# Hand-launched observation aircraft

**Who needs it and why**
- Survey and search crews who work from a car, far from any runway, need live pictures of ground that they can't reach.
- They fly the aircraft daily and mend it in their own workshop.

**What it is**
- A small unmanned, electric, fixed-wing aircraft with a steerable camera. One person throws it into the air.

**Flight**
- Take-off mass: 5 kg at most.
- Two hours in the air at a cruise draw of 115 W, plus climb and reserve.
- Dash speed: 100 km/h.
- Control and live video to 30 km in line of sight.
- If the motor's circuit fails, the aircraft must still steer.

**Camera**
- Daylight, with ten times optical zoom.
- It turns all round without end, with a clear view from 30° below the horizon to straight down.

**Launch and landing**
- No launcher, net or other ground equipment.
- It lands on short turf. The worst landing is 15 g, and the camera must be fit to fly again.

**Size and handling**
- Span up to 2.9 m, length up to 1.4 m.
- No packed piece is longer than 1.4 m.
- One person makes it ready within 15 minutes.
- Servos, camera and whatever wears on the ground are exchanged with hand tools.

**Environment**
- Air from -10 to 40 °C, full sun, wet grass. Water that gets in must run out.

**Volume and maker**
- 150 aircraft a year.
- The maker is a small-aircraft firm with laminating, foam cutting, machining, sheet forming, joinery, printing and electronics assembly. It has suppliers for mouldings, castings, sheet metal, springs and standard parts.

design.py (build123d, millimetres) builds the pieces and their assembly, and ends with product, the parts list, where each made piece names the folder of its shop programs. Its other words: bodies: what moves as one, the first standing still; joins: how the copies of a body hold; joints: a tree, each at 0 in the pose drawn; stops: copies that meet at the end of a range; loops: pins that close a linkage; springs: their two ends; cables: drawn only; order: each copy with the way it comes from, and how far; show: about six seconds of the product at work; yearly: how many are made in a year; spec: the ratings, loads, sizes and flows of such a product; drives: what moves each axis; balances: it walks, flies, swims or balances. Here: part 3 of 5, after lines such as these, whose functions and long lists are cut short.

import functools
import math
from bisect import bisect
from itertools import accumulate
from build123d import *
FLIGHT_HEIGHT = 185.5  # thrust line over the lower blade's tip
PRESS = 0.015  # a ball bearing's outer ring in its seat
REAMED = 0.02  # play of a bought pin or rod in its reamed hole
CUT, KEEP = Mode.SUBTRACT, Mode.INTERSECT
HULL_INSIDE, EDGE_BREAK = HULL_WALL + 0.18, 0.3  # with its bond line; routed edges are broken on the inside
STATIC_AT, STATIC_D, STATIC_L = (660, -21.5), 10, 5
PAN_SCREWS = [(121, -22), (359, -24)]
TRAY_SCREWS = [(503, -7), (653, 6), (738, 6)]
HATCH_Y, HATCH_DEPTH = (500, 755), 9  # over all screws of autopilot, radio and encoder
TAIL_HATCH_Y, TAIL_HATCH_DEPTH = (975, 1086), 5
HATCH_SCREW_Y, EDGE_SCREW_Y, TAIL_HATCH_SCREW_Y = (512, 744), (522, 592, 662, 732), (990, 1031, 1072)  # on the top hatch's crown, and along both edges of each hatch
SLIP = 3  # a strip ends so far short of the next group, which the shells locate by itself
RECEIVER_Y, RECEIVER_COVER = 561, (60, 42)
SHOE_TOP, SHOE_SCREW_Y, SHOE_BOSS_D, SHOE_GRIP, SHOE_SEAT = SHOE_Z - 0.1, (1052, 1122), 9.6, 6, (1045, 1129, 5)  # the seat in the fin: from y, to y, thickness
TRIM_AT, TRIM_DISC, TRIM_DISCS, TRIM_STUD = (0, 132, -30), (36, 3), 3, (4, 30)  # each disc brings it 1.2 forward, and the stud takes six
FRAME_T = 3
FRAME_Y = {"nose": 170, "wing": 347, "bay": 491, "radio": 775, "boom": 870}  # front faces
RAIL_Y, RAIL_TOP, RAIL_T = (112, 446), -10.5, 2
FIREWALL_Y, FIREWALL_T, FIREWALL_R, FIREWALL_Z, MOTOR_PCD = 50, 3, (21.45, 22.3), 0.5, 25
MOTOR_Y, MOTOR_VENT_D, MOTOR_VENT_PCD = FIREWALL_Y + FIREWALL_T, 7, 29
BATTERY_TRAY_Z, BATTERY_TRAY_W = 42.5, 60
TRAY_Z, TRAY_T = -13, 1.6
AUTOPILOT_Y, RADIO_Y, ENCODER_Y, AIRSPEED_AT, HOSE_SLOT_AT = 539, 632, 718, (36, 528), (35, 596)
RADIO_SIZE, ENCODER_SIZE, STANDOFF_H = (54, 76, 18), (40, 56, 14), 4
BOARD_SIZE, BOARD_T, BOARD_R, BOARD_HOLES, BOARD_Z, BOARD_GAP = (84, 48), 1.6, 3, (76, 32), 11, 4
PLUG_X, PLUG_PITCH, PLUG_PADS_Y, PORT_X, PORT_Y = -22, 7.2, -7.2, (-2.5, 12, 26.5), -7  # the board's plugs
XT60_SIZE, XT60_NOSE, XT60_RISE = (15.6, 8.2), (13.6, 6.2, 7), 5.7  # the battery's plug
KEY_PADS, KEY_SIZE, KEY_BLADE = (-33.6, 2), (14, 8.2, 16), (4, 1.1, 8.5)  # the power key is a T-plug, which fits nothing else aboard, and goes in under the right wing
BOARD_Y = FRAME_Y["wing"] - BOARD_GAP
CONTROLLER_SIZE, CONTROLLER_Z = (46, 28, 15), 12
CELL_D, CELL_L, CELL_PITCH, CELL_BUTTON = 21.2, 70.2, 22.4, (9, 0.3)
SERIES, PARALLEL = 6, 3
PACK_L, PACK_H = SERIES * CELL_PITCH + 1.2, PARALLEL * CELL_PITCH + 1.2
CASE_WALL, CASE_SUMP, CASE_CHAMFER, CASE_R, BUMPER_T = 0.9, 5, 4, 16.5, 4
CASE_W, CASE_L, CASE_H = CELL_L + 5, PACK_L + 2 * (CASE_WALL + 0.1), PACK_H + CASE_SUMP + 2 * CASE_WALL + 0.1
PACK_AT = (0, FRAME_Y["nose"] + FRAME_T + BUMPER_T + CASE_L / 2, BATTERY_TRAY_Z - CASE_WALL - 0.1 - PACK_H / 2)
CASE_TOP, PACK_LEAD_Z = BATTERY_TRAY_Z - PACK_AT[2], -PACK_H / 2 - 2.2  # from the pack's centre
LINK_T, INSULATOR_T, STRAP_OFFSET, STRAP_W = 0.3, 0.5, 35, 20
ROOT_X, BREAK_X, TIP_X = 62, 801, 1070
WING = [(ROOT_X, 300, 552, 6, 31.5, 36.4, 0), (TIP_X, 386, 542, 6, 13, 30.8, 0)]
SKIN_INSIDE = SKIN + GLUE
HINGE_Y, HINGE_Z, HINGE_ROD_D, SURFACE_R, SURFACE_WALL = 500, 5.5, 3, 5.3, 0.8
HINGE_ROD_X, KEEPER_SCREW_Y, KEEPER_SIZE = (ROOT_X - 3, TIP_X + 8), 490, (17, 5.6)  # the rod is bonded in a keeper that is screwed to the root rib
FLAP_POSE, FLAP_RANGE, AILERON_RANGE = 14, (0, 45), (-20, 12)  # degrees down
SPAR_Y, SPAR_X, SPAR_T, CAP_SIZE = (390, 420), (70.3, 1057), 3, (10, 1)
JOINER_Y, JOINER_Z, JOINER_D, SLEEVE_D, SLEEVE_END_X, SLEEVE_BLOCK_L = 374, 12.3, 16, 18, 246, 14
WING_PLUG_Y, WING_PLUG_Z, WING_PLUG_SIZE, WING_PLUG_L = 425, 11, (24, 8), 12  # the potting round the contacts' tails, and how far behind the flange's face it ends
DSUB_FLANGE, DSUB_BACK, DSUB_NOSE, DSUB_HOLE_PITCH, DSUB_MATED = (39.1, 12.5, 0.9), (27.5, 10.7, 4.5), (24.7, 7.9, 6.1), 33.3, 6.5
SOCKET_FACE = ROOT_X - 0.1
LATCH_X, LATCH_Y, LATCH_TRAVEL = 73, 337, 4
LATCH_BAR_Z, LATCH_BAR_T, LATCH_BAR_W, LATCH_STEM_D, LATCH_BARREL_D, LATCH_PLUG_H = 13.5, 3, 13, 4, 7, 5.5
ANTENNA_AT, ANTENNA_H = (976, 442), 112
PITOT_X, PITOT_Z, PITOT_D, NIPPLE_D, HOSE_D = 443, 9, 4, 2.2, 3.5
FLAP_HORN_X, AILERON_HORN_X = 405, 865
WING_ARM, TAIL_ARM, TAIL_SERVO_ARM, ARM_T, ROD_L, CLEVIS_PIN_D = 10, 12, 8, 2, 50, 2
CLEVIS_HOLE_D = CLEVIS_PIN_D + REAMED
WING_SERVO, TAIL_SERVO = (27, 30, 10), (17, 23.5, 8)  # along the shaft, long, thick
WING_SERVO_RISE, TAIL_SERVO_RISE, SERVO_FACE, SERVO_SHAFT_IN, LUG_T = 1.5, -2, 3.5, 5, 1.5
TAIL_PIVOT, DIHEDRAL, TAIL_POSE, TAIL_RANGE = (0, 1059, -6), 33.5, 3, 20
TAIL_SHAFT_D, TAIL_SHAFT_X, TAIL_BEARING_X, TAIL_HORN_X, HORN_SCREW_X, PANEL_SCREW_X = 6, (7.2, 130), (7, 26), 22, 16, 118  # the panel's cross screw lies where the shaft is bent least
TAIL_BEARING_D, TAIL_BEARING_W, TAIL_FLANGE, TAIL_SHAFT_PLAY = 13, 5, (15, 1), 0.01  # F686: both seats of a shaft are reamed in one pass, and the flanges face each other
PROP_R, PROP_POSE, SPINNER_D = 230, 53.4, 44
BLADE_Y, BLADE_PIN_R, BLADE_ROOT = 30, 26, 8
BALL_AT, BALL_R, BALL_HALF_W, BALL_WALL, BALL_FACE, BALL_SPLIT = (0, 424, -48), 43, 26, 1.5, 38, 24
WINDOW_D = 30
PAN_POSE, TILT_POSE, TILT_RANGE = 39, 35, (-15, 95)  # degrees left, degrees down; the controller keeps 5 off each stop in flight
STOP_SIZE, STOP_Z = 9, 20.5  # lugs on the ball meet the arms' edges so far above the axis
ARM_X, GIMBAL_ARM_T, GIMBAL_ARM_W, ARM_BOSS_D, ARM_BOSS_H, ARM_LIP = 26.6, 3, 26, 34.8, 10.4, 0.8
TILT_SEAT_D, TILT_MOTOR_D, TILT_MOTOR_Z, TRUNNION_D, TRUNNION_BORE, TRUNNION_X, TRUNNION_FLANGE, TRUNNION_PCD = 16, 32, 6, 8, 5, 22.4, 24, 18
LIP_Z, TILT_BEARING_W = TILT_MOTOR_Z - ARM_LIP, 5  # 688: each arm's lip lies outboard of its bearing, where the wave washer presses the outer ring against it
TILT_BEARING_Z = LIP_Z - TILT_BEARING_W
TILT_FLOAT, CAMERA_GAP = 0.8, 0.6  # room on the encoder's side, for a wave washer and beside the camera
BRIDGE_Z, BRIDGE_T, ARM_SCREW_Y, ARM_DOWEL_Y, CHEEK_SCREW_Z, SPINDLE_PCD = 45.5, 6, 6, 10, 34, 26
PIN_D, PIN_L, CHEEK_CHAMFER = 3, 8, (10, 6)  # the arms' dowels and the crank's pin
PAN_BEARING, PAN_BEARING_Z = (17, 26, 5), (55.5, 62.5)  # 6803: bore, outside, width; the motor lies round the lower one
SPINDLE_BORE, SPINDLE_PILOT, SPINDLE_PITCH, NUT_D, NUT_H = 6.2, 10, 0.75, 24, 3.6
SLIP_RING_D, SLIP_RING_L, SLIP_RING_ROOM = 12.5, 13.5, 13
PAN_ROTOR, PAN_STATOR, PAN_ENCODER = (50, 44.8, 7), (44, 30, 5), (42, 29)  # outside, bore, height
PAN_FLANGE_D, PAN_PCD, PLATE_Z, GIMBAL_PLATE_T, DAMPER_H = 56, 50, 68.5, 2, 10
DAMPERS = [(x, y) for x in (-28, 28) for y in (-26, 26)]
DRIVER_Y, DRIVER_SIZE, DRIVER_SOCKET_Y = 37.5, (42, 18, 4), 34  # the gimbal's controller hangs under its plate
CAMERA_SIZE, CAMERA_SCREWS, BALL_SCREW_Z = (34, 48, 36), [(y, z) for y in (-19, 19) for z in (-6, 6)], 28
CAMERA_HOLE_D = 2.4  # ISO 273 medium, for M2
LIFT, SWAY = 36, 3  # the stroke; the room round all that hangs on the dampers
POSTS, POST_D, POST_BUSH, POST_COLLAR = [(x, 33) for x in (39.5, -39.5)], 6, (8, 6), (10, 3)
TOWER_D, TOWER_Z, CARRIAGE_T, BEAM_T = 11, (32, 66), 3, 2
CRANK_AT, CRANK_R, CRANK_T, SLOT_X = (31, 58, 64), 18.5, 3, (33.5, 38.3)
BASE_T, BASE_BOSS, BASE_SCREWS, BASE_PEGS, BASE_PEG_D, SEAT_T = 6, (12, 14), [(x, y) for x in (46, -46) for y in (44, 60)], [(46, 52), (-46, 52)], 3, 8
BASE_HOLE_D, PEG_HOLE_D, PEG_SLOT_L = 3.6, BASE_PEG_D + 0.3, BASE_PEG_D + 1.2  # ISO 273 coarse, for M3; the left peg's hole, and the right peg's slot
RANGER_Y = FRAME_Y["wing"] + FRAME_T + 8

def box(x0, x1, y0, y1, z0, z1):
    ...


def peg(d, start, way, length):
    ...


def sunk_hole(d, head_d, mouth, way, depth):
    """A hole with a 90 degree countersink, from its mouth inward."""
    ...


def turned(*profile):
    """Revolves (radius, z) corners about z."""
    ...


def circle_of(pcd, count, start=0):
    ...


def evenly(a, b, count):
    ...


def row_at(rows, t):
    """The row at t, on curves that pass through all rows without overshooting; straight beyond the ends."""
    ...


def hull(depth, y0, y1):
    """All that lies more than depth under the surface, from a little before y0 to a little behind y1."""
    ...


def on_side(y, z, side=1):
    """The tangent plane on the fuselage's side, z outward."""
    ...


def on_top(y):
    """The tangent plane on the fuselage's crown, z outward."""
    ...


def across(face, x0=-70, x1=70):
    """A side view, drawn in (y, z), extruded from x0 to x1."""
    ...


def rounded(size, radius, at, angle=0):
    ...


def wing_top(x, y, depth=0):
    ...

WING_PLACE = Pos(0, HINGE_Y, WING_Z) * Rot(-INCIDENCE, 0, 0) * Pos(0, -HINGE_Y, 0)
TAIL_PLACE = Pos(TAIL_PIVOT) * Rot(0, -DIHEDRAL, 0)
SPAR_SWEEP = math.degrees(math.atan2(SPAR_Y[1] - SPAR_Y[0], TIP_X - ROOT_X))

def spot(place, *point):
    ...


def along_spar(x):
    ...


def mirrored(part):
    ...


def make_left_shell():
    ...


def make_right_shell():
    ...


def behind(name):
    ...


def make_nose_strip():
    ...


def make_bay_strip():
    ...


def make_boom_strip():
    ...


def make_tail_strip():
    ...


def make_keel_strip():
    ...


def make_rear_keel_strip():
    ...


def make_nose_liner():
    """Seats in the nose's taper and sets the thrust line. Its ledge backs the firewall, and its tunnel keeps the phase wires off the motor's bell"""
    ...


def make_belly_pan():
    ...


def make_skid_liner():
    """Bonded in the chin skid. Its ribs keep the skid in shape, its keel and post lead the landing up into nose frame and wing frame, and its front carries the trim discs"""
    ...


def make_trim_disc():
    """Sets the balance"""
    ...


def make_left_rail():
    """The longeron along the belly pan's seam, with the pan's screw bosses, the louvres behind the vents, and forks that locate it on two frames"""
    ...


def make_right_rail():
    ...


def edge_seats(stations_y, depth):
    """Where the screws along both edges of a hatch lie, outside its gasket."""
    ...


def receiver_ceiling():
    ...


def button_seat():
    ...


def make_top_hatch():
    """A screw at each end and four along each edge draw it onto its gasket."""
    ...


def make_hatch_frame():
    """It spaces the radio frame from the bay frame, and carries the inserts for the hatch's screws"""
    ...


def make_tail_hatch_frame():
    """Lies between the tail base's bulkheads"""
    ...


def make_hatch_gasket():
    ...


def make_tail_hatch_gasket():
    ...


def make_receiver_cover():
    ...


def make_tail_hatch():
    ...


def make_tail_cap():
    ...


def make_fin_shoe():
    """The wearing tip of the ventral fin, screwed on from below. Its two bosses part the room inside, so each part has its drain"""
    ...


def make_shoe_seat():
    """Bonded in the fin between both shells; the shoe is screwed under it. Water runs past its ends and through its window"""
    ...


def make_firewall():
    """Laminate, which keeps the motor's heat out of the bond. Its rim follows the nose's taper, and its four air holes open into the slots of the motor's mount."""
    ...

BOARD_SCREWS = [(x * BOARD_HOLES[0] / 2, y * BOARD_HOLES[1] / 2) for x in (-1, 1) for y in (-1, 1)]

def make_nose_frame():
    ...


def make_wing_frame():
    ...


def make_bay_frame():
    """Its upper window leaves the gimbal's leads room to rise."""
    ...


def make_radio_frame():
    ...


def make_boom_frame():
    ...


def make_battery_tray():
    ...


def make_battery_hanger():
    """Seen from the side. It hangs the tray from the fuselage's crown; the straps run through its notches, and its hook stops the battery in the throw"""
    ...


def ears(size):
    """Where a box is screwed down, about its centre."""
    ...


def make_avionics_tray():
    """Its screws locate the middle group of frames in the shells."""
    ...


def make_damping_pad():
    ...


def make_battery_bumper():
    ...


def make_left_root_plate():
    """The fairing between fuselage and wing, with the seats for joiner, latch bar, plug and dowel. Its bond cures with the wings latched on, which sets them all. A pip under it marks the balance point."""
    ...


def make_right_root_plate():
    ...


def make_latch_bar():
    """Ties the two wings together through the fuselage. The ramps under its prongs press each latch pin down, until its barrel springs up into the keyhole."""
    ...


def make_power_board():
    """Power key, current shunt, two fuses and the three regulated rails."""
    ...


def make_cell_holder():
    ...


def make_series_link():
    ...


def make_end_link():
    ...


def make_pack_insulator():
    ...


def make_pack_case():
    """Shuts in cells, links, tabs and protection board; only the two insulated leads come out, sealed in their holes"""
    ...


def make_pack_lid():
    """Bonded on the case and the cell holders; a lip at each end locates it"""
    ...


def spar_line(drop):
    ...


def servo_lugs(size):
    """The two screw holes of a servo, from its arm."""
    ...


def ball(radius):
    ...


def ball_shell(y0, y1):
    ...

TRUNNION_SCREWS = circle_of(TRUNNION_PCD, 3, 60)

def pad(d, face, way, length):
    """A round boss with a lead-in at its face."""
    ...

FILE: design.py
def make_ball_front():
    """The camera is screwed to the motor's side alone, so that it never strains the ball. Two lugs on each side end the tilt against the arms."""
    half = CAMERA_SIZE[0] / 2
    with BuildPart() as front:
        add(ball_shell(-BALL_FACE, BALL_SPLIT))
        for side, face, flange, screws in ((1, half, TRUNNION_X, CAMERA_SCREWS), (-1, half + CAMERA_GAP, TRUNNION_X - TILT_FLOAT, [])):
            way = Vector(side, 0, 0)
            add([pad(TRUNNION_FLANGE + 3, way * face, way, BALL_HALF_W - face - 1), *(pad(6.4, (face, y, z), way, BALL_HALF_W - face - 1) for y, z in screws)])
            add(box(-3, 3, BALL_SPLIT - 8, BALL_SPLIT, *sorted((side * (BALL_SCREW_Z - 3), side * 45))).intersect(ball(BALL_R - 0.5)))
            for tilt, edge in zip(TILT_RANGE, (-1, 1)):
                lug = rounded((STOP_SIZE, STOP_SIZE), 1.5, (edge * (GIMBAL_ARM_W + STOP_SIZE) / 2, STOP_Z)).rotate(Axis.Z, -tilt)
                add(across(lug, *sorted((side * (BALL_HALF_W - 1), side * (ARM_X + GIMBAL_ARM_T - 0.3)))).intersect(ball(BALL_R - 2)))
            add([peg(TRUNNION_FLANGE + 0.2, way * flange, way, 9), peg(7, way * (half - 1), way, 9), box(*sorted((side * (half - 1), side * (half + 3.5))), 0, 20, -2.5, 2.5)], mode=CUT)
            add([*(peg(1.6, (side * (half - 1), y, z), way, 9) for y, z in TRUNNION_SCREWS), *(sunk_hole(CAMERA_HOLE_D, 4.6, (BALL_HALF_W, y, z), -way, 12) for y, z in screws)], mode=CUT)
            add(peg(1.6, (0, BALL_SPLIT, side * BALL_SCREW_Z), (0, -1, 0), 9), mode=CUT)
        add([peg(WINDOW_D, (0, -50, 0), (0, 1, 0), 16), peg(WINDOW_D + 3.4, (0, -50, 0), (0, 1, 0), 50 - BALL_FACE + 1.3)], mode=CUT)
    return front.part


def make_ball_back():
    with BuildPart() as back:
        add(ball_shell(BALL_SPLIT, 50))
        for side in (1, -1):
            add(peg(7, (0, BALL_SPLIT, side * BALL_SCREW_Z), (0, 1, 0), 20).intersect(ball(BALL_R - 0.5)))
            add([peg(2.2, (0, 0, side * BALL_SCREW_Z), (0, 1, 0), 30), peg(4.4, (0, BALL_SPLIT + 2, side * BALL_SCREW_Z), (0, 1, 0), 30)], mode=CUT)
    return back.part


def trunnion_profile():
    r, flange, shoulder, end, bore = TRUNNION_D / 2 - 0.003, TRUNNION_FLANGE / 2, ARM_X + TILT_BEARING_Z, ARM_X + ARM_BOSS_H, TRUNNION_BORE / 2
    return [(bore, TRUNNION_X), (flange, TRUNNION_X), (flange, TRUNNION_X + 2), (5.2, TRUNNION_X + 2), (5.2, shoulder), (r, shoulder), (r, end - 0.3), (r - 0.3, end), (bore, end)]


def make_trunnion():
    """Hollow, for the camera's wires; z along the tilt axis."""
    with BuildPart() as trunnion:
        add(turned(*trunnion_profile()))
        add([peg(2.2, (x, y, 0), (0, 0, 1), 30) for x, y in TRUNNION_SCREWS], mode=CUT)
    return trunnion.part


ARM_WIRE_Z, WIRE_WAY = BRIDGE_Z + 1, 4


def arm_plan():
    with BuildSketch() as plan:
        Circle(ARM_BOSS_D / 2)
        add(rounded((GIMBAL_ARM_W, BRIDGE_Z + BRIDGE_T), 2, (0, (BRIDGE_Z + BRIDGE_T) / 2)))
        fillet(plan.vertices().filter_by(lambda v: 10 < v.Y < 14), 6)
    return plan.face()

def make_gimbal_arm():
    """y up, z outward: a bearing seat that opens toward the ball, and beyond its lip the seat of the tilt motor or the tilt encoder. Two dowels set it on the bridge."""
    with BuildPart() as arm:
        extrude(arm_plan(), GIMBAL_ARM_T)
        add(peg(ARM_BOSS_D, (0, 0, 0), (0, 0, 1), ARM_BOSS_H))
        add([peg(d, (0, 0, z), (0, 0, way), 20) for d, z, way in ((TILT_SEAT_D - 2, -1, 1), (TILT_SEAT_D - PRESS, LIP_Z, -1), (TILT_MOTOR_D, TILT_MOTOR_Z, 1))], mode=CUT)
        add([box(-3, 3, 0, 20, TILT_MOTOR_Z, 20), peg(WIRE_WAY, (0, ARM_WIRE_Z, -1), (0, 0, 1), 9)], mode=CUT)
        add([peg(d, (side * ARM_SCREW_Y, y, -1), (0, 0, 1), 9) for side in (1, -1) for d, y in ((2.7, BRIDGE_Z + BRIDGE_T / 2), (2.5, CHEEK_SCREW_Z))], mode=CUT)
        add([peg(PIN_D + REAMED, (side * ARM_DOWEL_Y, BRIDGE_Z + BRIDGE_T / 2, -1), (0, 0, 1), 9) for side in (1, -1)], mode=CUT)
    return arm.part


BRIDGE_GROOVE, BRIDGE_THREAD, BRIDGE_SINK, BRIDGE_DOWEL = 2.5, 7, 0.8, 6


def make_gimbal_bridge():
    with BuildPart() as bridge:
        add(box(-ARM_X, ARM_X, -GIMBAL_ARM_W / 2, GIMBAL_ARM_W / 2, BRIDGE_Z, BRIDGE_Z + BRIDGE_T))
        add([peg(SPINDLE_PILOT, (0, 0, 0), (0, 0, 1), 60), box(-30, 30, -WIRE_WAY / 2, WIRE_WAY / 2, 0, BRIDGE_Z + BRIDGE_GROOVE)], mode=CUT)
        add([sunk_hole(2.7, 5.7, (x, y, BRIDGE_Z + BRIDGE_SINK), (0, 0, 1), 9) for x, y in circle_of(SPINDLE_PCD, 4, 45)], mode=CUT)
        add([peg(2.5, (side * ARM_X, y, BRIDGE_Z + BRIDGE_T / 2), (-side, 0, 0), BRIDGE_THREAD) for side in (1, -1) for y in (ARM_SCREW_Y, -ARM_SCREW_Y)], mode=CUT)
        add([peg(PIN_D - PRESS, (side * ARM_X, y, BRIDGE_Z + BRIDGE_T / 2), (-side, 0, 0), BRIDGE_DOWEL) for side in (1, -1) for y in (ARM_DOWEL_Y, -ARM_DOWEL_Y)], mode=CUT)
    return bridge.part


SPINDLE_Z, NUT_Z, PLATE_TOP = BRIDGE_Z + BRIDGE_T, PAN_BEARING_Z[1] + PAN_BEARING[2], PLATE_Z + GIMBAL_PLATE_T
ROTOR_Z, STATOR_TOP, ENCODER_Z, HOUSING_PILOT = SPINDLE_Z + 2, PAN_BEARING_Z[0] + PAN_STATOR[2], NUT_Z + 0.5, PAN_ENCODER[0] + 2
SLIP_RING_Z = PLATE_TOP + 2.3  # the underside of its flange


def spindle_profile():
    seat, bore, pilot, end, flange, step = PAN_BEARING[0] / 2 - 0.003, SPINDLE_BORE / 2, SPINDLE_PILOT / 2 - 0.02, NUT_Z + NUT_H, PAN_ROTOR[0] / 2, PAN_ROTOR[1] / 2 - REAMED
    shoulder, room, floor = seat + 1.4, SLIP_RING_ROOM / 2, SLIP_RING_Z - SLIP_RING_L - 1
    return [(bore, SPINDLE_Z - 2), (pilot - 0.3, SPINDLE_Z - 2), (pilot, SPINDLE_Z - 1.7), (pilot, SPINDLE_Z), (flange, SPINDLE_Z), (flange, ROTOR_Z), (step, ROTOR_Z), (step, ROTOR_Z + 1), (shoulder, ROTOR_Z + 1),
            (shoulder, PAN_BEARING_Z[0]), (seat, PAN_BEARING_Z[0]), (seat, end - 0.5), (seat - 0.5, end), (room, end), (room, floor), (bore, floor)]


def make_pan_spindle():
    """Its flange carries the motor's outer rotor; the slip ring is sunk in its threaded end."""
    with BuildPart() as spindle:
        add(turned(*spindle_profile()))
        add([peg(2.5, (x, y, 0), (0, 0, 1), 60) for x, y in circle_of(SPINDLE_PCD, 4, 45)], mode=CUT)
    return spindle.part


def nut_profile():
    thread, r, nose, top = PAN_BEARING[0] / 2, NUT_D / 2, PAN_BEARING[0] / 2 + 1.3, NUT_Z + NUT_H
    return [(thread, NUT_Z), (nose, NUT_Z), (nose, NUT_Z + 0.5), (r, NUT_Z + 0.5), (r, top), (thread, top)]


NUT_HOLES, NUT_HOLE_D, NUT_HOLE_DEPTH = circle_of(20.6, 2), 1.5, 1.8  # for the spanner's pins; blind, as the bearing's shield lies under them


def make_spindle_nut():
    """A ring nut for a pin spanner. It bears on the upper bearing's inner ring, preloads both bearings, and carries the encoder's ring."""
    with BuildPart() as ring:
        add(turned(*nut_profile()))
        add([peg(NUT_HOLE_D, (x, y, NUT_Z + NUT_H), (0, 0, -1), NUT_HOLE_DEPTH) for x, y in NUT_HOLES], mode=CUT)
    return ring.part


def housing_profile():
    """A bearing goes in from each end, against the lip between them. The stator sits round the tube, and the encoder inside the pilot for the plate."""
    seat, tube_r, flange, pilot, recess = (PAN_BEARING[1] - PRESS) / 2, PAN_STATOR[1] / 2 - 0.03, PAN_FLANGE_D / 2, HOUSING_PILOT / 2, PAN_ENCODER[0] / 2
    (foot, upper), lip = PAN_BEARING_Z, seat - 1.3
    return [(seat + 0.3, foot), (tube_r - 0.3, foot), (tube_r, foot + 0.3), (tube_r, STATOR_TOP), (tube_r + 1, STATOR_TOP), (tube_r + 1, PLATE_Z - 3), (flange, PLATE_Z - 3), (flange, PLATE_Z),
            (pilot, PLATE_Z), (pilot, PLATE_TOP - 0.3), (pilot - 0.3, PLATE_TOP), (recess, PLATE_TOP), (recess, ENCODER_Z), (seat + 0.3, ENCODER_Z), (seat, ENCODER_Z - 0.3), (seat, upper),
            (lip, upper), (lip, foot + PAN_BEARING[2]), (seat, foot + PAN_BEARING[2]), (seat, foot + 0.3)]


def make_pan_housing():
    with BuildPart() as housing:
        add(turned(*housing_profile()))
        add([peg(2.5, (x, y, 0), (0, 0, 1), PLATE_Z + 1) for x, y in circle_of(PAN_PCD, 4, 45)], mode=CUT)
    return housing.part


ENCODER_LEAD_X = 7


def make_slip_ring_holder():
    """Also the encoder's lid, with a notch for its lead."""
    bore, spigot, rim = SLIP_RING_D / 2 + 0.1, PAN_ENCODER[0] / 2 - 0.1, HOUSING_PILOT / 2
    with BuildPart() as holder:
        add(turned((bore, PLATE_TOP + 1.2), (spigot - 1.1, PLATE_TOP + 1.2), (spigot - 1.1, PLATE_TOP - 0.7), (spigot, PLATE_TOP - 0.7), (spigot, PLATE_TOP), (rim, PLATE_TOP), (rim, SLIP_RING_Z), (bore, SLIP_RING_Z)))
        add(box(ENCODER_LEAD_X - 2, ENCODER_LEAD_X + 2, 13, 30, PLATE_Z, SLIP_RING_Z + 1), mode=CUT)
    return holder.part


def make_gimbal_plate():
    """It stands on the dampers. Its tongue carries the gimbal's controller, whose sockets look up through the slot."""
    w, l, _ = DRIVER_SIZE
    with BuildPart() as plate:
        with BuildSketch():
            RectangleRounded(2 * DAMPERS[-1][0] + 10, 2 * DAMPERS[-1][1] + 10, 5)
            add(rounded((w + 2, l + 6), 3, (0, DRIVER_Y - 3)))
            add(rounded((25, 6), 1, (0, DRIVER_SOCKET_Y)), mode=CUT)
            Circle(HOUSING_PILOT / 2 + 0.1, mode=CUT)
            with Locations(*DAMPERS):
                Circle(1.7, mode=CUT)
            with Locations(*circle_of(PAN_PCD, 4, 45)):
                Circle(1.45, mode=CUT)
        extrude(amount=GIMBAL_PLATE_T)
    return plate.part


CHEEK_SCREW_X = ARM_X + GIMBAL_ARM_T + 2.2


def make_gimbal_cheek():
    """One side of the ball and half of the collar."""
    def dome(r, top, run, drop):
        return Solid.revolve(Face(Wire([Edge.make_three_point_arc((0, 0, -r), (-r * math.sqrt(0.5), 0, -r * math.sqrt(0.5)), (-r, 0, 0)),
                                        *Wire.make_polygon([(-r, 0, 0), (-r, 0, top - drop), (run - r, 0, top), (0, 0, top), (0, 0, -r)], close=False).edges()])), 360, Axis.Z)
    with BuildPart() as room:
        add(dome(BALL_R - 1.4, SPINDLE_Z + 0.3, CHEEK_CHAMFER[0] - 1, CHEEK_CHAMFER[1] - 0.5))
        add([peg(7.4, (ARM_X + GIMBAL_ARM_T, side * ARM_SCREW_Y, CHEEK_SCREW_Z), (1, 0, 0), 20) for side in (1, -1)], mode=CUT)
    with BuildPart() as cheek:
        add(dome(BALL_R, SPINDLE_Z + 1.5, *CHEEK_CHAMFER))
        add(room.part, mode=CUT)
        add([box(-50, 0.1, -50, 50, -50, 60), box(-50, ARM_X, -50, 50, -50, 13), peg(PAN_ROTOR[0] + 1, (0, 0, 40), (0, 0, 1), 20)], mode=CUT)
        add([peg(d, (x, side * ARM_SCREW_Y, CHEEK_SCREW_Z), (1, 0, 0), 20) for side in (1, -1) for d, x in ((2.7, ARM_X), (5, CHEEK_SCREW_X))], mode=CUT)
    return cheek.part


# ---------------------------------------------------------------- the gimbal's lift, from the ball's centre

FLOOR_TOP, SLOT_Z, BEAM_Y = PLATE_Z - DAMPER_H, CRANK_AT[2] - LIFT / 2, BALL_R + SWAY
CRANK_SWING = math.degrees(math.asin(LIFT / 2 / CRANK_R))  # each way from level: near dead centre, where the gimbal's weight hardly loads the servo
PIN_Y = CRANK_AT[1] - CRANK_R * math.cos(math.radians(CRANK_SWING))  # at both ends of the stroke
POST_Z = (TOWER_Z[0] - BASE_BOSS[1], TOWER_Z[1] + LIFT + POST_COLLAR[1])
BASE_BACK = BASE_SCREWS[-1][1] + 3.4


def make_lift_carriage():
    """Its floor carries the dampers, and its towers run on the posts. A beam behind the ball ties the two sides, and the crank's pin runs in the slot on the left"""
    (post_x, post_y), (x0, x1), (low, high), foot = POSTS[0], SLOT_X, TOWER_Z, SLOT_Z - 5
    front, back, half, under = DAMPERS[0][1] - 8, BEAM_Y + BEAM_T, post_x + 1.5, FLOOR_TOP - CARRIAGE_T
    with BuildPart() as side:
        add([peg(TOWER_D, (post_x, post_y, low), (0, 0, 1), high - low), box(x0, x1, post_y + 2, back, foot, high)])
        add(across(Face(Wire.make_polygon([(front + 3, under), (post_y, under), (post_y, high), (0, high), (front + 3, FLOOR_TOP + 2)])), half - 4.5, half))
    with BuildPart() as carriage:
        with BuildSketch(Plane.XY.offset(under)):
            add(rounded((2 * half, post_y - front), 3, (0, (post_y + front) / 2)))
            with Locations((0, back)):
                Rectangle(2 * x1, back - post_y + 3, align=(Align.CENTER, Align.MAX))
            Circle(PAN_FLANGE_D / 2 + 2, mode=CUT)
            with Locations(*DAMPERS):
                Circle(1.7, mode=CUT)
        extrude(amount=CARRIAGE_T)
        add([side.part, mirrored(side.part)])
        add([box(-x1, CRANK_AT[0] - 4, BEAM_Y, back, foot, under), box(DRIVER_SIZE[0] / 2 + SWAY, x0, back - 4, back, under - 1.5, high)])
        add(across(Face(Wire.make_polygon([(back, foot), (PIN_Y + 6, foot), (PIN_Y + 6, SLOT_Z + 5), (back, high)])), x0, x1))
        add(across(rounded((PIN_Y - CRANK_AT[1] + CRANK_R + PIN_D + 1, PIN_D + 0.25), PIN_D / 2, ((PIN_Y + CRANK_AT[1] - CRANK_R) / 2, SLOT_Z)), x0 - 1, x1), mode=CUT)
        add([peg(POST_BUSH[0], (x, y, low - 1), (0, 0, 1), high - low + 2) for x, y in POSTS], mode=CUT)
    return carriage.part


def make_lift_base():
    """Holds both posts, reamed in one jig with the carriage's towers, and on its wall the servo. It is the lower stop"""
    top, under, wall_y = TOWER_Z[0], TOWER_Z[0] - BASE_T, (BEAM_Y + BEAM_T + 1.5, CRANK_AT[1] - WING_SERVO[2] / 2 - 0.2)
    lugs, (ear_x, ear_y), (post_x, post_y) = [(CRANK_AT[0] + x, CRANK_AT[2] - y) for x, y in servo_lugs(WING_SERVO)], BASE_SCREWS[0], POSTS[0]
    wall_x, wall_top = (lugs[0][0] - 23, lugs[0][0] + 7), lugs[0][1] + 3.5
    with BuildPart() as base:
        with BuildSketch(Plane.XY.offset(under)):
            add(rounded((2 * ear_x + 6.6, BASE_BACK - ear_y + 4), 3, (0, (BASE_BACK + ear_y - 4) / 2)))
            with Locations((0, post_y)):
                Rectangle(2 * post_x + BASE_BOSS[0] - 1, ear_y - post_y, align=(Align.CENTER, Align.MIN))
        extrude(amount=BASE_T)
        add([peg(BASE_BOSS[0], (x, y, top), (0, 0, -1), BASE_BOSS[1]) for x, y in POSTS])
        add([across(Face(Wire.make_polygon([(y, POST_Z[0]), (y + 5, POST_Z[0]), (BASE_BACK - 4, under), (y, under)])), x - 2, x + 2) for x, y in POSTS])
        add(box(*wall_x, *wall_y, top, wall_top))
        add(across(Face(Wire.make_polygon([(wall_y[1], top), (BASE_BACK - 0.4, top), (wall_y[1], wall_top)])), wall_x[0], wall_x[0] + 2.5))
        add([peg(5.4, (x, wall_y[0], z), (0, 1, 0), CRANK_AT[1] - LUG_T / 2 - wall_y[0]) for x, z in lugs])
        add([pad(BASE_PEG_D, (x, y, top + 3), (0, 0, -1), 4) for x, y in BASE_PEGS])
        add([peg(2 * BEAM_Y, (0, 0, 0), (0, 0, 1), top + 1), box(-30, 30, wall_y[1], BASE_BACK - 2.5, 0, top - 2)], mode=CUT)
        add([*(peg(POST_D + REAMED, (x, y, 0), (0, 0, 1), top + 1) for x, y in POSTS), *(peg(BASE_HOLE_D, (x, y, 0), (0, 0, 1), top + 1) for x, y in BASE_SCREWS),
             *(peg(1.6, (x, BEAM_Y, z), (0, 1, 0), 14) for x, z in lugs)], mode=CUT)
    return base.part


def make_lift_seat():
    """In the fuselage's frame. Bonded to the bay frame and both shells; the lift's base is screwed under it, located by one peg in a hole and clocked by the other in a slot"""
    (_, ball_y, ball_z), back, (ear_x, ear_y) = BALL_AT, FRAME_Y["bay"] - 0.1, BASE_SCREWS[0]
    low, high = ball_z + TOWER_Z[0], ball_z + TOWER_Z[0] + SEAT_T
    with BuildPart() as seat_part:
        add(box(-60, 60, RAIL_Y[1] + SLIP, back, low, high))
        add([box(3.5 - ear_x, ear_x - 3.5, 0, back - FRAME_T, low - 1, high + 1), box(-ear_x - 4.5, ear_x + 4.5, 0, ball_y + ear_y - 4, low - 1, high + 1)], mode=CUT)
        with BuildSketch(Plane((0, ball_y, low))):
            with Locations(*BASE_SCREWS):
                Circle(2)
            with Locations(BASE_PEGS[0]):
                Circle(PEG_HOLE_D / 2)
            with Locations(BASE_PEGS[1]):
                SlotOverall(PEG_SLOT_L, PEG_HOLE_D)
        extrude(amount=SEAT_T, mode=CUT)
        add(hull(HULL_INSIDE, RAIL_Y[1], back), mode=KEEP)
    return seat_part.part


# ---------------------------------------------------------------- bought parts

def tube(outside, bore, length, z=0):
    with BuildPart() as part:
        with BuildSketch(Plane.XY.offset(z)):
            Circle(outside / 2)
            if bore:
                Circle(bore / 2, mode=CUT)
        extrude(amount=length)
    return part.part


def rod(d, length, start, end):
    """A pin or rod along z, with a chamfer at each end."""
    r = d / 2
    with BuildPart() as part:
        add(turned((0, 0), (r - start, 0), (r, start), (r, length - end), (r - end, length), (0, length)))
    return part.part


def make_cell():
    """Its plus pole, a button inside the can's rim, is at the top."""
    d, h = CELL_BUTTON
    with BuildPart() as cell:
        add(turned((0, 0), (CELL_D / 2, 0), (CELL_D / 2, CELL_L - h), (d / 2, CELL_L - h), (d / 2, CELL_L), (0, CELL_L)))
    return cell.part


def make_pitot_tube():
    """Its collar stands just ahead of the leading edge."""
    with BuildPart() as probe:
        add(turned((0.7, 0), (PITOT_D / 2 - 0.6, 0), (PITOT_D / 2, 1.5), (PITOT_D / 2, 6), (PITOT_D, 10.5), (PITOT_D, 12.4), (PITOT_D / 2, 12.4), (PITOT_D / 2, 35), (NIPPLE_D / 2, 35), (NIPPLE_D / 2, 41), (0.7, 41)))
    return probe.part


def make_static_port():
    """z outward from its face; its nipple points along x."""
    with BuildPart() as port:
        add([peg(STATIC_D, (0, 0, 0), (0, 0, -1), STATIC_L), peg(NIPPLE_D, (0, 0, 1.3 - STATIC_L), (1, 0, 0), STATIC_D)])
        add([peg(1, (0, 0, 0), (0, 0, -1), STATIC_L - 0.8), peg(1, (0, 0, 1.3 - STATIC_L), (1, 0, 0), STATIC_D)], mode=CUT)
    return port.part


def bearing_ring(outside, bore, width):
    r, s = bore / 2, outside / 2
    with BuildPart() as ring:
        add(turned((r + 0.25, 0), (s - 0.25, 0), (s, 0.25), (s, width - 0.25), (s - 0.25, width), (r + 0.25, width), (r, width - 0.25), (r, 0.25)))
    return ring.part


def flanged_ring(bore):
    """The outer ring of a tail bearing, with its flange at z = 0."""
    with BuildPart() as ring:
        add([bearing_ring(TAIL_BEARING_D, bore, TAIL_BEARING_W), tube(TAIL_FLANGE[0], TAIL_BEARING_D - 1, TAIL_FLANGE[1])])
    return ring.part


def screw(d, length, head, socket):
    """head: its (radius, z) corners from the shank outward."""
    with BuildPart() as part:
        add(turned((0, -length), (0.38 * d, -length), (d / 2, 0.12 * d - length), *head, (0, head[-1][1])))
        with BuildSketch(Plane.XY.offset(head[-1][1])):
            RegularPolygon(socket / 2, 6, major_radius=False)
        extrude(amount=-0.38 * d, mode=CUT)
    return part.part


@functools.cache
def cap_screw(d, length):
    r = {2: 1.9, 2.5: 2.25, 3: 2.75}[d]
    return screw(d, length, [(d / 2, 0), (r, 0), (r, 0.9 * d), (r - 0.1 * d, d)], d - 0.5)


@functools.cache
def button_screw(d, length):
    return screw(d, length, [(d / 2, 0), (0.95 * d, 0), (0.95 * d, 0.08 * d), (0.86 * d, 0.22 * d), (0.42 * d, 0.55 * d)], 0.66 * d)


@functools.cache
def sunk_screw(d, length, head=None):
    r = (head or 2.24 * d) / 2
    return screw(d, length, [(d / 2, d / 2 - r), (r, 0)], 0.64 * d)


@functools.cache
def tapping_screw(d, length):
    with BuildPart() as part:
        add(turned((0, -length), (0.2, -length), (d / 2, 0.8 * d - length), (d / 2, 0), (0.95 * d, 0), (0.95 * d, 0.48 * d), (0.65 * d, 0.83 * d), (0, 0.83 * d)))
        add([box(-0.5 * d, 0.5 * d, -0.1 * d, 0.1 * d, 0.4 * d, d), box(-0.1 * d, 0.1 * d, -0.5 * d, 0.5 * d, 0.4 * d, d)], mode=CUT)
    return part.part


def nut(d, flats, height, collar=0):
    with BuildPart() as part:
        with BuildSketch():
            RegularPolygon(flats / 2, 6, major_radius=False)
        extrude(amount=height)
        if collar:
            add(turned((0, height), (0.47 * flats, height), (0.4 * flats, height + collar), (0, height + collar)))
        add(peg(d, (0, 0, -1), (0, 0, 1), 20), mode=CUT)
    return part.part


def unit(size, bosses=(), hollows=(), radius=2):
    """A bought box standing on z = 0, with its plugs and sockets."""
    with BuildPart() as part:
        extrude(rounded(size[:2], radius, (0, 0)), size[2])
        if bosses:
            add(list(bosses))
        if hollows:
            add(list(hollows), mode=CUT)
    return part.part


def finned_unit(size):
    """A radio or encoder in a finned case, with four ears and a socket at each end."""
    w, l, h = size
    tabs = [box(x - 3, x + 3, *sorted((y + math.copysign(3, y), y - math.copysign(4, y))), 0, 1.5) for x, y in ears(size)]
    grooves = [box(x - 1.2, x + 1.2, -l / 2 + 4, l / 2 - 4, h - 2.5, h) for x in evenly(6 - w / 2, w / 2 - 6, round(w / 7))]
    sockets = [box(-9, 9, y - 2, y + 2, 5, 10) for y in (-l / 2, l / 2)]
    return unit(size, tabs, [*grooves, *sockets, *(peg(2.4, (x, y, 0), (0, 0, 1), 2) for x, y in ears(size))])


def make_autopilot():
    sockets = [box(x - 5, x + 5, y - 2, y + 2, 12, 16) for x in (-15, 0, 15) for y in (-30, -18, 8, 20)]
    return unit((50, 82, 15), hollows=[*sockets, box(-20, 20, 33, 42, 7, 16)], radius=6)


def make_motor_controller():
    return unit(CONTROLLER_SIZE, [box(-19, 19, y - 0.7, y + 0.7, CONTROLLER_SIZE[2], CONTROLLER_SIZE[2] + 3) for y in evenly(-10, 10, 5)])


def make_camera():
    w, l, h = CAMERA_SIZE
    with BuildPart() as camera:
        add([box(-w / 2, w / 2, -l / 2, l / 2, -h / 2, h / 2), peg(WINDOW_D, (0, 0, 0), (0, -1, 0), BALL_FACE - 3)])
        add(peg(WINDOW_D - 5, (0, 3 - BALL_FACE, 0), (0, 1, 0), 2), mode=CUT)
        add(Pos(0, 15 - BALL_FACE + 3.6, 0) * ball(15))
        add([peg(2, (w / 2, y, z), (-1, 0, 0), 4) for y, z in CAMERA_SCREWS], mode=CUT)
    return camera.part


def frameless_stator(outside, bore, height, way=-1):
    """A ring with twelve wound teeth, which point inward (-1) or outward (1)."""
    with BuildPart() as stator:
        with BuildSketch():
            Circle(outside / 2)
            Circle(bore / 2, mode=CUT)
            with PolarLocations((outside + bore) / 4 + way * 1.5, 12, 15):
                Rectangle((outside - bore) / 2, 1, mode=CUT)
        extrude(amount=height)
    return stator.part


def hubbed_ring(outside, bore, hub, step, height):
    with BuildPart() as ring:
        add(turned((bore / 2, 0), (hub / 2, 0), (hub / 2, step), (outside / 2, step), (outside / 2, height), (bore / 2, height)))
    return ring.part


def encoder_board(outside, bore):
    with BuildPart() as board:
        add(tube(outside, bore, 1.6))
        add([box(-2, 2, -bore / 2 - 4.5, -bore / 2 - 0.5, 1.6, 2.6)])
        add(box(-3, 3, outside / 2 - 4.5, outside, -1, 3), mode=CUT)
    return board.part


def make_slip_ring_body():
    """It hangs from its flange."""
    r = SLIP_RING_D / 2
    with BuildPart() as body:
        add(turned((3.1, -SLIP_RING_L), (r, -SLIP_RING_L), (r, 0), (11, 0), (11, 1.5), (0, 1.5), (0, -1.5), (3.1, -1.5)))
    return body.part


def xt60_nose(grow=0):
    w, h, l = XT60_NOSE
    return box(-w / 2 - grow, w / 2 + grow, -h / 2 - grow, h / 2 + grow, 0, l)


def key_blades(grow=0):
    """The two blades of a T-plug, one across and one along; z outward from the socket's mouth."""
    w, t, l = KEY_BLADE[0] / 2 + grow, KEY_BLADE[1] / 2 + grow, KEY_BLADE[2]
    return [box(-PLUG_PITCH / 2 - t, -PLUG_PITCH / 2 + t, -w, w, -l, 0), box(PLUG_PITCH / 2 - w, PLUG_PITCH / 2 + w, -t, t, -l, 0)]


def make_key_socket():
    return unit(KEY_SIZE, hollows=[Pos(0, 0, KEY_SIZE[2]) * blade for blade in key_blades()], radius=0.8)


def make_power_key():
    """A shorting plug with a grip; z outward from its face."""
    return unit((*KEY_SIZE[:2], 9), [box(-6, 6, -1.5, 1.5, 9, 18), *key_blades(0.02)], [peg(4, (0, -2, 14), (0, 1, 0), 4)], radius=0.8)


def dsub(way):
    """The wing's plug (1) or its socket (-1): z runs outward along the wing from the flange's face, and the plug's shell takes the socket's nose."""
    (long, high, deep), corner = DSUB_NOSE, 2.5
    with BuildPart() as connector:
        for size, reach in ((DSUB_FLANGE, DSUB_FLANGE[2]), (DSUB_BACK, DSUB_FLANGE[2] + DSUB_BACK[2]), (WING_PLUG_SIZE, WING_PLUG_L)):
            extrude(rounded(size[:2], 1.5, (0, 0), 90), way * reach)
        with BuildSketch():
            with GridLocations(0, DSUB_HOLE_PITCH, 1, 2):
                Circle(1.55)
        extrude(amount=way * DSUB_FLANGE[2], mode=CUT)
        for grow, mode in ((0.65, Mode.ADD), (0.25, CUT)) if way > 0 else ((0, Mode.ADD),):
            with BuildSketch():
                Trapezoid(long - 2 * corner, high - 2 * corner, 80, rotation=90)
                offset(amount=corner + grow)
            extrude(amount=-way * deep, mode=mode)
    return connector.part


DAMPER_THREAD = 3.6


def make_damper():
    with BuildPart() as damper:
        add(turned((0, DAMPER_THREAD), (1.5, DAMPER_THREAD), (1.5, 0), (5, 0), (5, 2), (4, 3.5), (4, DAMPER_H - 3.5), (5, DAMPER_H - 2), (5, DAMPER_H), (1.5, DAMPER_H),
                   (1.5, DAMPER_H - DAMPER_THREAD), (0, DAMPER_H - DAMPER_THREAD)))
    return damper.part


def servo_case(size):
    """About the arm: the shaft runs along x."""
    depth, length, thick = size
    with BuildPart() as case:
        add(box(-SERVO_FACE - depth, -SERVO_FACE, -SERVO_SHAFT_IN, length - SERVO_SHAFT_IN, -thick / 2, thick / 2))
        fillet(case.edges().filter_by(Axis.X), 1)
        extrude(Pos(0, 0, -LUG_T / 2) * rounded((7, length + 11.4), 2, (-SERVO_FACE - depth / 2, length / 2 - SERVO_SHAFT_IN)), LUG_T)
        add([peg(4.05, (-SERVO_FACE, 0, 0), (-1, 0, 0), 5), *(peg(2.2, (x, y, -2), (0, 0, 1), 4) for x, y in servo_lugs(size))], mode=CUT)
    return case.part


def servo_output(arm, thick=ARM_T, hole=CLEVIS_HOLE_D, eye=2.1):
    """The splined shaft with its arm, which points along -z, and the arm's screw."""
    with BuildPart() as output:
        with BuildSketch(Plane.YZ.offset(-thick / 2)):
            Polygon((-2.8, 0), (-eye, -arm), (eye, -arm), (2.8, 0), align=None)
            with Locations((0, -arm)):
                Circle(eye)
                Circle(hole / 2, mode=CUT)
        extrude(amount=thick)
        add([peg(6.2, (0.1 - SERVO_FACE, 0, 0), (1, 0, 0), SERVO_FACE + 0.9), peg(4, (-SERVO_FACE - 4.9, 0, 0), (1, 0, 0), SERVO_FACE + 7.1)])
    return output.part


def make_clevis():
    """About its pin, which runs along x; the thread runs along y."""
    with BuildPart() as clevis:
        add(across(rounded((10.6, 3.6), 1.79, (3.3, 0)), -2.5, 2.5))
        add(peg(3.6, (0, 7, 0), (0, 1, 0), 7))
        add([box(-ARM_T / 2 - 0.1, ARM_T / 2 + 0.1, -5, 6.8, -5, 5), peg(CLEVIS_PIN_D, (-5, 0, 0), (1, 0, 0), 10), peg(2, (0, 8, 0), (0, 1, 0), 7)], mode=CUT)
    return clevis.part


def spar_cap(upper):
    line = spar_line(0) if upper else [(along_spar(x), SKIN_INSIDE + CAP_SIZE[1]) for x in SPAR_X]
    with BuildPart() as cap:
        with BuildSketch():
            Polygon(*((s, z - CAP_SIZE[1]) for s, z in line), *line[::-1], align=None)
        extrude(amount=CAP_SIZE[0] / 2, both=True)
    return cap.part


def make_strap():
    """Round the battery and its tray, seen from the front."""
    side, low = CASE_W / 2, BATTERY_TRAY_Z - CASE_H
    left = [(side - CASE_CHAMFER, low), (side, low + CASE_CHAMFER), (side, BATTERY_TRAY_Z), (BATTERY_TRAY_W / 2, BATTERY_TRAY_Z + FRAME_T)]
    inside = Wire.make_polygon([*left, *((-x, z) for x, z in left[::-1])])
    with BuildPart() as strap:
        extrude(Face(inside.offset_2d(1.4), [inside]), STRAP_W / 2, both=True)
    return strap.part


def make_antenna():
    with BuildPart() as antenna:
        add(turned((3.175, 0), (4.4, 0), (4.4, 9), (3.3, 13), (3, ANTENNA_H - 1.5), (2, ANTENNA_H), (0, ANTENNA_H), (0, 6.5), (3.175, 6.5)))
    return antenna.part


def make_arming_button():
    with BuildPart() as button:
        add([turned((0, -12), (4.75, -12), (4.75, -2), (3.5, -2), (3.5, 3), (2, 3), (2, 6), (0, 6)), box(-3, 3, -0.3, 0.3, -16, -12)])
    return button.part


# ---------------------------------------------------------------- places

AIR = Pos(0, 0, FLIGHT_HEIGHT)
X, Y, Z = Vector(1, 0, 0), Vector(0, 1, 0), Vector(0, 0, 1)


def seat(origin, way, x_dir=None):
    return Location(Plane(origin, x_dir=x_dir, z_dir=way))


def heading(place, way):
    return spot(place, *way) - place.position


def twin(place, own="y"):
    """The same place on the right side, for a piece that is symmetric along its own axis of that name."""
    plane, flip = Plane(place), lambda v: Vector(-v.X, v.Y, v.Z)
    return seat(flip(plane.origin), flip(plane.z_dir) * (-1 if own == "z" else 1), flip(plane.x_dir) * (-1 if own == "x" else 1))


def both(*places, own="y"):
    return [p for place in places for p in (place, twin(place, own))]


def facing_forward(y, x=0, z=0):
    """A flat piece across the fuselage, its back at y."""
    return AIR * seat((x, y, z), -Y, X)


def linkage(hinge, horn, arm, rise, turn):
    """Servo case, servo output, and the pushrod's two ends, for a horn and a servo arm that point up, or down if negative."""
    swing, shaft = turn * horn / arm, Pos(0, -ROD_L, rise)
    fore, aft = spot(shaft * Rot(swing, 0, 0), 0, 0, arm), spot(Rot(turn, 0, 0), 0, 0, horn)
    slope = math.degrees(math.atan2(aft.Z - fore.Z, aft.Y - fore.Y))
    return hinge * shaft, hinge * shaft * Rot(swing + 180 * (arm > 0), 0, 0), hinge * Pos(fore) * Rot(slope, 0, 0), hinge * Pos(aft) * Rot(slope + 180, 0, 0)


WINGS = AIR * WING_PLACE
SPAR = WINGS * Pos(ROOT_X, SPAR_Y[0], 0) * Rot(0, 0, SPAR_SWEEP) * Rot(90, 0, 0)
AILERON = WINGS * Pos(0, HINGE_Y, HINGE_Z)
FLAP = AILERON * Rot(-FLAP_POSE, 0, 0)
LATCH = WINGS * Pos(LATCH_X, LATCH_Y, 0)
COVERS = [WINGS * Pos(x, 0, 0) for x in (FLAP_HORN_X, AILERON_HORN_X)]
ANTENNA = WINGS * Pos(-ANTENNA_AT[0], ANTENNA_AT[1], wing_top(*ANTENNA_AT) + 0.3)
PITOT = WINGS * seat((PITOT_X, row_at(WING, PITOT_X)[0] - 13, PITOT_Z), Y, X)
TAILS = AIR * TAIL_PLACE
PANEL = TAILS * Rot(TAIL_POSE, 0, 0)
ALONG_X = seat((0, 0, 0), X, Z)
LINKS = [linkage(AILERON * Pos(FLAP_HORN_X, 0, 0), -WING_ARM, -WING_ARM, WING_SERVO_RISE, -FLAP_POSE), linkage(AILERON * Pos(AILERON_HORN_X, 0, 0), -WING_ARM, -WING_ARM, WING_SERVO_RISE, 0),
         linkage(TAILS * Pos(TAIL_HORN_X, 0, 0), TAIL_ARM, TAIL_SERVO_ARM, TAIL_SERVO_RISE, TAIL_POSE)]
CASES, OUTPUTS, FORE_ENDS, AFT_ENDS = zip(*LINKS)
ALONG_Y = seat((0, 0, 0), Y, X)
HUB = AIR * Rot(0, -PROP_POSE, 0) * ALONG_Y
MOTOR = AIR * Pos(0, MOTOR_Y, 0) * ALONG_Y
BLADES = [AIR * Rot(0, turn - PROP_POSE, 0) * Pos(BLADE_PIN_R, BLADE_Y, 0) for turn in (0, 180)]
GIMBAL = AIR * Pos(BALL_AT)
PAN = GIMBAL * Rot(0, 0, PAN_POSE)
TILT = PAN * Rot(TILT_POSE, 0, 0)
ARMS = [PAN * Rot(0, 0, turn) * seat((ARM_X, 0, 0), X, Y) for turn in (0, 180)]
TRUNNIONS = [TILT * seat((0, 0, 0), X, Y), TILT * seat((TILT_FLOAT, 0, 0), -X, Y)]
LIFT_SERVO = GIMBAL * Pos(CRANK_AT) * ALONG_Y
CRANK = LIFT_SERVO * Rot(CRANK_SWING, 0, 0)
TAIL_BEARINGS = both(TAILS * seat((TAIL_BEARING_X[0] + TAIL_BEARING_W, 0, 0), -X, Z), TAILS * Pos(TAIL_BEARING_X[1], 0, 0) * ALONG_X)
TRIM = AIR * Pos(TRIM_AT)
PACK = AIR * Pos(PACK_AT)
PACK_SIDES = [PACK * seat((side * CELL_L / 2, 0, 0), X * side, Y) for side in (1, -1)]
CELLS = [PACK_SIDES[k % 2] * Pos((k - (SERIES - 1) / 2) * CELL_PITCH, y, -CELL_L) for k in range(SERIES) for y in (-CELL_PITCH, 0, CELL_PITCH)]
BOARD = facing_forward(BOARD_Y, 0, BOARD_Z)
BATTERY_SOCKET = BOARD * seat((PLUG_X, -BOARD_SIZE[1] / 2, XT60_RISE), Y, X)

KEY_SOCKET = BOARD * seat((*KEY_PADS, XT60_RISE), -X, Y)
STATIC = AIR * seat(on_side(*STATIC_AT).origin, on_side(*STATIC_AT).z_dir, on_side(*STATIC_AT).z_dir.cross(Z)) * Pos(0, 0, -0.2)
KEEPER = AILERON * seat((HINGE_ROD_X[0], 0, 0), X, Y)
TRAY_TOP = TRAY_Z + TRAY_T
BOXES = [(AIR * Pos(0, y, TRAY_TOP + STANDOFF_H), size) for y, size in ((RADIO_Y, RADIO_SIZE), (ENCODER_Y, ENCODER_SIZE))]
PAN_SEATS = [AIR * Location(on_side(*at, side)) for at in PAN_SCREWS for side in (1, -1)]
TRAY_SEATS = [AIR * Location(on_side(*at, side)) for at in TRAY_SCREWS for side in (1, -1)]
HATCH_SEATS = [AIR * Location(on_top(y)) for y in HATCH_SCREW_Y]
EDGE_SEATS, TAIL_HATCH_SEATS = ([AIR * place for place in edge_seats(*row)] for row in ((EDGE_SCREW_Y, HATCH_DEPTH), (TAIL_HATCH_SCREW_Y, TAIL_HATCH_DEPTH)))
CLEVIS_PINS = [end * Pos(-2.5, 0, 0) * ALONG_X for end in (*FORE_ENDS, *AFT_ENDS)]

if __name__ == "__main__":
    bearing_688, bearing_6803 = ((bearing_ring(inner, bore, width), bearing_ring(outside, inner + 0.2, width)) for bore, outside, width, inner in ((8, 16, TILT_BEARING_W, 10.6), (*PAN_BEARING, 19.9)))
    pin = rod(PIN_D, PIN_L, 0.3, 0.3)
    sleeve = tube(SLEEVE_D, JOINER_D + 0.06, SLEEVE_END_X - ROOT_X - 0.05).fuse(tube(SLEEVE_D, 0, 2, SLEEVE_END_X - ROOT_X - 2.05))

    def copies(piece, places):
        return [place * piece for place in places]

    assembly = Compound(children=[
        AIR * make_left_shell(),  # Left shell-1
        AIR * make_right_shell(),  # Right shell-1
        AIR * make_belly_pan(),  # Belly pan-1
        AIR * make_skid_liner(),  # Skid liner-1
        TRIM * tube(TRIM_STUD[0] + 1, TRIM_STUD[0], 6, -6),  # Trim insert-1
        TRIM * Pos(0, 0, TRIM_STUD[1] - 6) * tube(TRIM_STUD[0], 0, TRIM_STUD[1], -TRIM_STUD[1]),  # Trim stud-1
        *copies(make_trim_disc(), (TRIM * Pos(0, 0, k * TRIM_DISC[1]) for k in range(TRIM_DISCS))),  # Trim disc
        TRIM * Pos(0, 0, TRIM_DISCS * TRIM_DISC[1]) * nut(TRIM_STUD[0], 7, 3.2, 1.8),  # Trim nut-1
        AIR * make_left_rail(),  # Left rail-1
        AIR * make_right_rail(),  # Right rail-1
        *copies(tube(4, 3, 4, -4), (p * Pos(0, 0, -HULL_INSIDE - 0.3) for p in PAN_SEATS)),  # Pan insert
        *copies(button_screw(3, 6), PAN_SEATS),  # Pan screw
        AIR * make_top_hatch(),  # Top hatch-1
        AIR * make_hatch_frame(),  # Hatch frame-1
        AIR * make_hatch_gasket(),  # Hatch gasket-1
        *copies(tube(4, 3, 4, -4), (p * Pos(0, 0, -3) for p in HATCH_SEATS)),  # Hatch insert
        *copies(sunk_screw(3, 8), (p * Pos(0, 0, -0.2) for p in HATCH_SEATS)),  # Hatch screw
        *copies(sunk_screw(2, 8, 3.8), (p * Pos(0, 0, -0.2) for p in EDGE_SEATS)),  # Hatch edge screw
        AIR * make_receiver_cover(),  # Receiver cover-1
        AIR * Pos(0, RECEIVER_Y, receiver_ceiling() - 10.1) * unit((RECEIVER_COVER[0] - 9, RECEIVER_COVER[1] - 9, 10), hollows=[box(-6, 6, -17, -13, 0, 3)]),  # Satellite receiver-1
        AIR * Location(button_seat()) * make_arming_button(),  # Arming button-1
        AIR * Location(button_seat()) * nut(7, 10, 1.8),  # Button nut-1
        AIR * make_tail_hatch(),  # Tail hatch-1
        AIR * make_tail_hatch_frame(),  # Tail hatch frame-1
        AIR * make_tail_hatch_gasket(),  # Tail hatch gasket-1
        *copies(sunk_screw(2, 8, 3.8), (p * Pos(0, 0, -0.2) for p in TAIL_HATCH_SEATS)),  # Tail hatch screw
        AIR * make_tail_cap(),  # Tail cap-1
        AIR * make_fin_shoe(),  # Fin shoe-1
        AIR * make_shoe_seat(),  # Shoe seat-1
        *copies(tube(4, 3, 4, -4), (AIR * seat((0, y, SHOE_TOP + 0.1), -Z) for y in SHOE_SCREW_Y)),  # Shoe insert
        *copies(button_screw(3, 10), (AIR * seat((0, y, SHOE_TOP - SHOE_GRIP), -Z) for y in SHOE_SCREW_Y)),  # Shoe screw
        AIR * make_nose_liner(),  # Nose liner-1
        AIR * make_nose_strip(),  # Nose strip-1
        AIR * make_bay_strip(),  # Bay strip-1
        AIR * make_boom_strip(),  # Boom strip-1
        AIR * make_tail_strip(),  # Tail strip-1
        AIR * make_keel_strip(),  # Keel strip-1
        AIR * make_rear_keel_strip(),  # Rear keel strip-1
        STATIC * make_static_port(),  # Static port-1
        facing_forward(MOTOR_Y, 0, FIREWALL_Z) * make_firewall(),  # Firewall-1
        facing_forward(behind("nose")) * make_nose_frame(),  # Nose frame-1
        facing_forward(behind("wing")) * make_wing_frame(),  # Wing frame-1
        facing_forward(behind("bay")) * make_bay_frame(),  # Bay frame-1
        facing_forward(behind("radio")) * make_radio_frame(),  # Radio frame-1
        facing_forward(behind("boom")) * make_boom_frame(),  # Boom frame-1
        AIR * Pos(0, 0, BATTERY_TRAY_Z) * make_battery_tray(),  # Battery tray-1
        AIR * seat((0, 0, 0), X, Y) * make_battery_hanger(),  # Battery hanger-1
        AIR * make_avionics_tray(),  # Avionics tray-1
        *copies(tapping_screw(2.2, 6.5), TRAY_SEATS),  # Tray screw
        *copies(make_damping_pad(), both(AIR * Pos(19, AUTOPILOT_Y, TRAY_TOP))),  # Damping pad
        AIR * Pos(0, AUTOPILOT_Y, TRAY_TOP + 3) * make_autopilot(),  # Autopilot-1
        BOXES[0][0] * finned_unit(RADIO_SIZE),  # Data radio-1
        BOXES[1][0] * finned_unit(ENCODER_SIZE),  # Video encoder-1
        *copies(tapping_screw(2.2, 6.5), (place * Pos(x, y, 1.5) for place, size in BOXES for x, y in ears(size))),  # Box screw
        facing_forward(FRAME_Y["nose"], 0, CONTROLLER_Z) * make_motor_controller(),  # Motor controller-1
        BOARD * make_power_board(),  # Power board-1
        *copies(tube(6, 3.2, BOARD_GAP), (BOARD * Pos(x, y, -BOARD_GAP) for x, y in BOARD_SCREWS)),  # Board spacer
        *copies(cap_screw(3, 14), (BOARD * Pos(x, y, BOARD_T) for x, y in BOARD_SCREWS)),  # Board screw
        *copies(nut(3, 5.5, 2.4, 1.6), (BOARD * seat((x, y, -BOARD_GAP - FRAME_T), -Z) for x, y in BOARD_SCREWS)),  # Board nut
        BATTERY_SOCKET * unit((*XT60_SIZE, 17), hollows=[xt60_nose()], radius=0.8),  # Battery socket-1
        BATTERY_SOCKET * Pos(0, 0, -8) * unit((*XT60_SIZE, 8), [Pos(0, 0, 8) * xt60_nose(0.02)], radius=0.8),  # Battery plug-1
        KEY_SOCKET * make_key_socket(),  # Key socket-1
        KEY_SOCKET * Pos(0, 0, KEY_SIZE[2]) * make_power_key(),  # Power key-1
        AIR * Pos(0, RANGER_Y, -38) * unit((22, 16, 18), [peg(7, (x, 0, 0), -Z, 3) for x in (-5, 5)]),  # Height sensor-1
        GIMBAL * Pos(0, DRIVER_Y, PLATE_Z - DRIVER_SIZE[2]) * unit(DRIVER_SIZE, [Pos(0, DRIVER_SOCKET_Y - DRIVER_Y, z) * box(-w, w, -2.5, 2.5, 0, h) for z, w, h in ((DRIVER_SIZE[2], 12, 4), (-3, 4, 3))]),  # Gimbal controller-1
        facing_forward(behind("nose") + BUMPER_T, 0, 8) * make_battery_bumper(),  # Battery bumper-1
        *copies(make_cell(), CELLS),  # Cell
        *copies(tube(CELL_D - 0.7, CELL_BUTTON[0] + 2.5, CELL_BUTTON[1] - 0.05), (p * Pos(0, 0, CELL_L - CELL_BUTTON[1]) for p in CELLS)),  # Cell ring
        *copies(make_cell_holder(), (p * Pos(0, 0, -10) for p in PACK_SIDES)),  # Cell holder
        *copies(make_series_link(), (PACK_SIDES[k % 2] * Pos((k - 2) * CELL_PITCH, 0, 0) for k in range(SERIES - 1))),  # Series link
        *copies(make_end_link(), (PACK_SIDES[1] * Pos(side * (SERIES - 1) / 2 * CELL_PITCH, 0, 0) for side in (-1, 1))),  # End link
        *copies(make_pack_insulator(), (p * Pos(0, 0, LINK_T) * Rot(0, 0, turn) for p, turn in zip(PACK_SIDES, (180, 0)))),  # Pack insulator
        PACK * Pos(0, 0, -PACK_H / 2 - 4) * unit((64, 36, 4)),  # Battery protection-1
        PACK * make_pack_case(),  # Pack case-1
        PACK * Pos(0, 0, CASE_TOP - CASE_WALL) * make_pack_lid(),  # Pack lid-1
        *copies(make_strap(), (facing_forward(PACK_AT[1] + side * STRAP_OFFSET) for side in (-1, 1))),  # Battery strap
        AIR * make_left_root_plate(),  # Left root plate-1
        AIR * make_right_root_plate(),  # Right root plate-1
        WINGS * seat((0.1 - ROOT_X, JOINER_Y, JOINER_Z), X) * tube(SLEEVE_D, JOINER_D + 0.06, 2 * ROOT_X - 0.2),  # Centre sleeve-1
        WINGS * seat((2.5 - SLEEVE_END_X, JOINER_Y, JOINER_Z), X) * tube(JOINER_D, JOINER_D - 2, 2 * SLEEVE_END_X - 5),  # Joiner-1
        WINGS * Pos(0, LATCH_Y, LATCH_BAR_Z) * make_latch_bar(),  # Latch bar-1
        *copies(dsub(-1), both(WINGS * Pos(SOCKET_FACE, WING_PLUG_Y, WING_PLUG_Z) * ALONG_X)),  # Wing socket
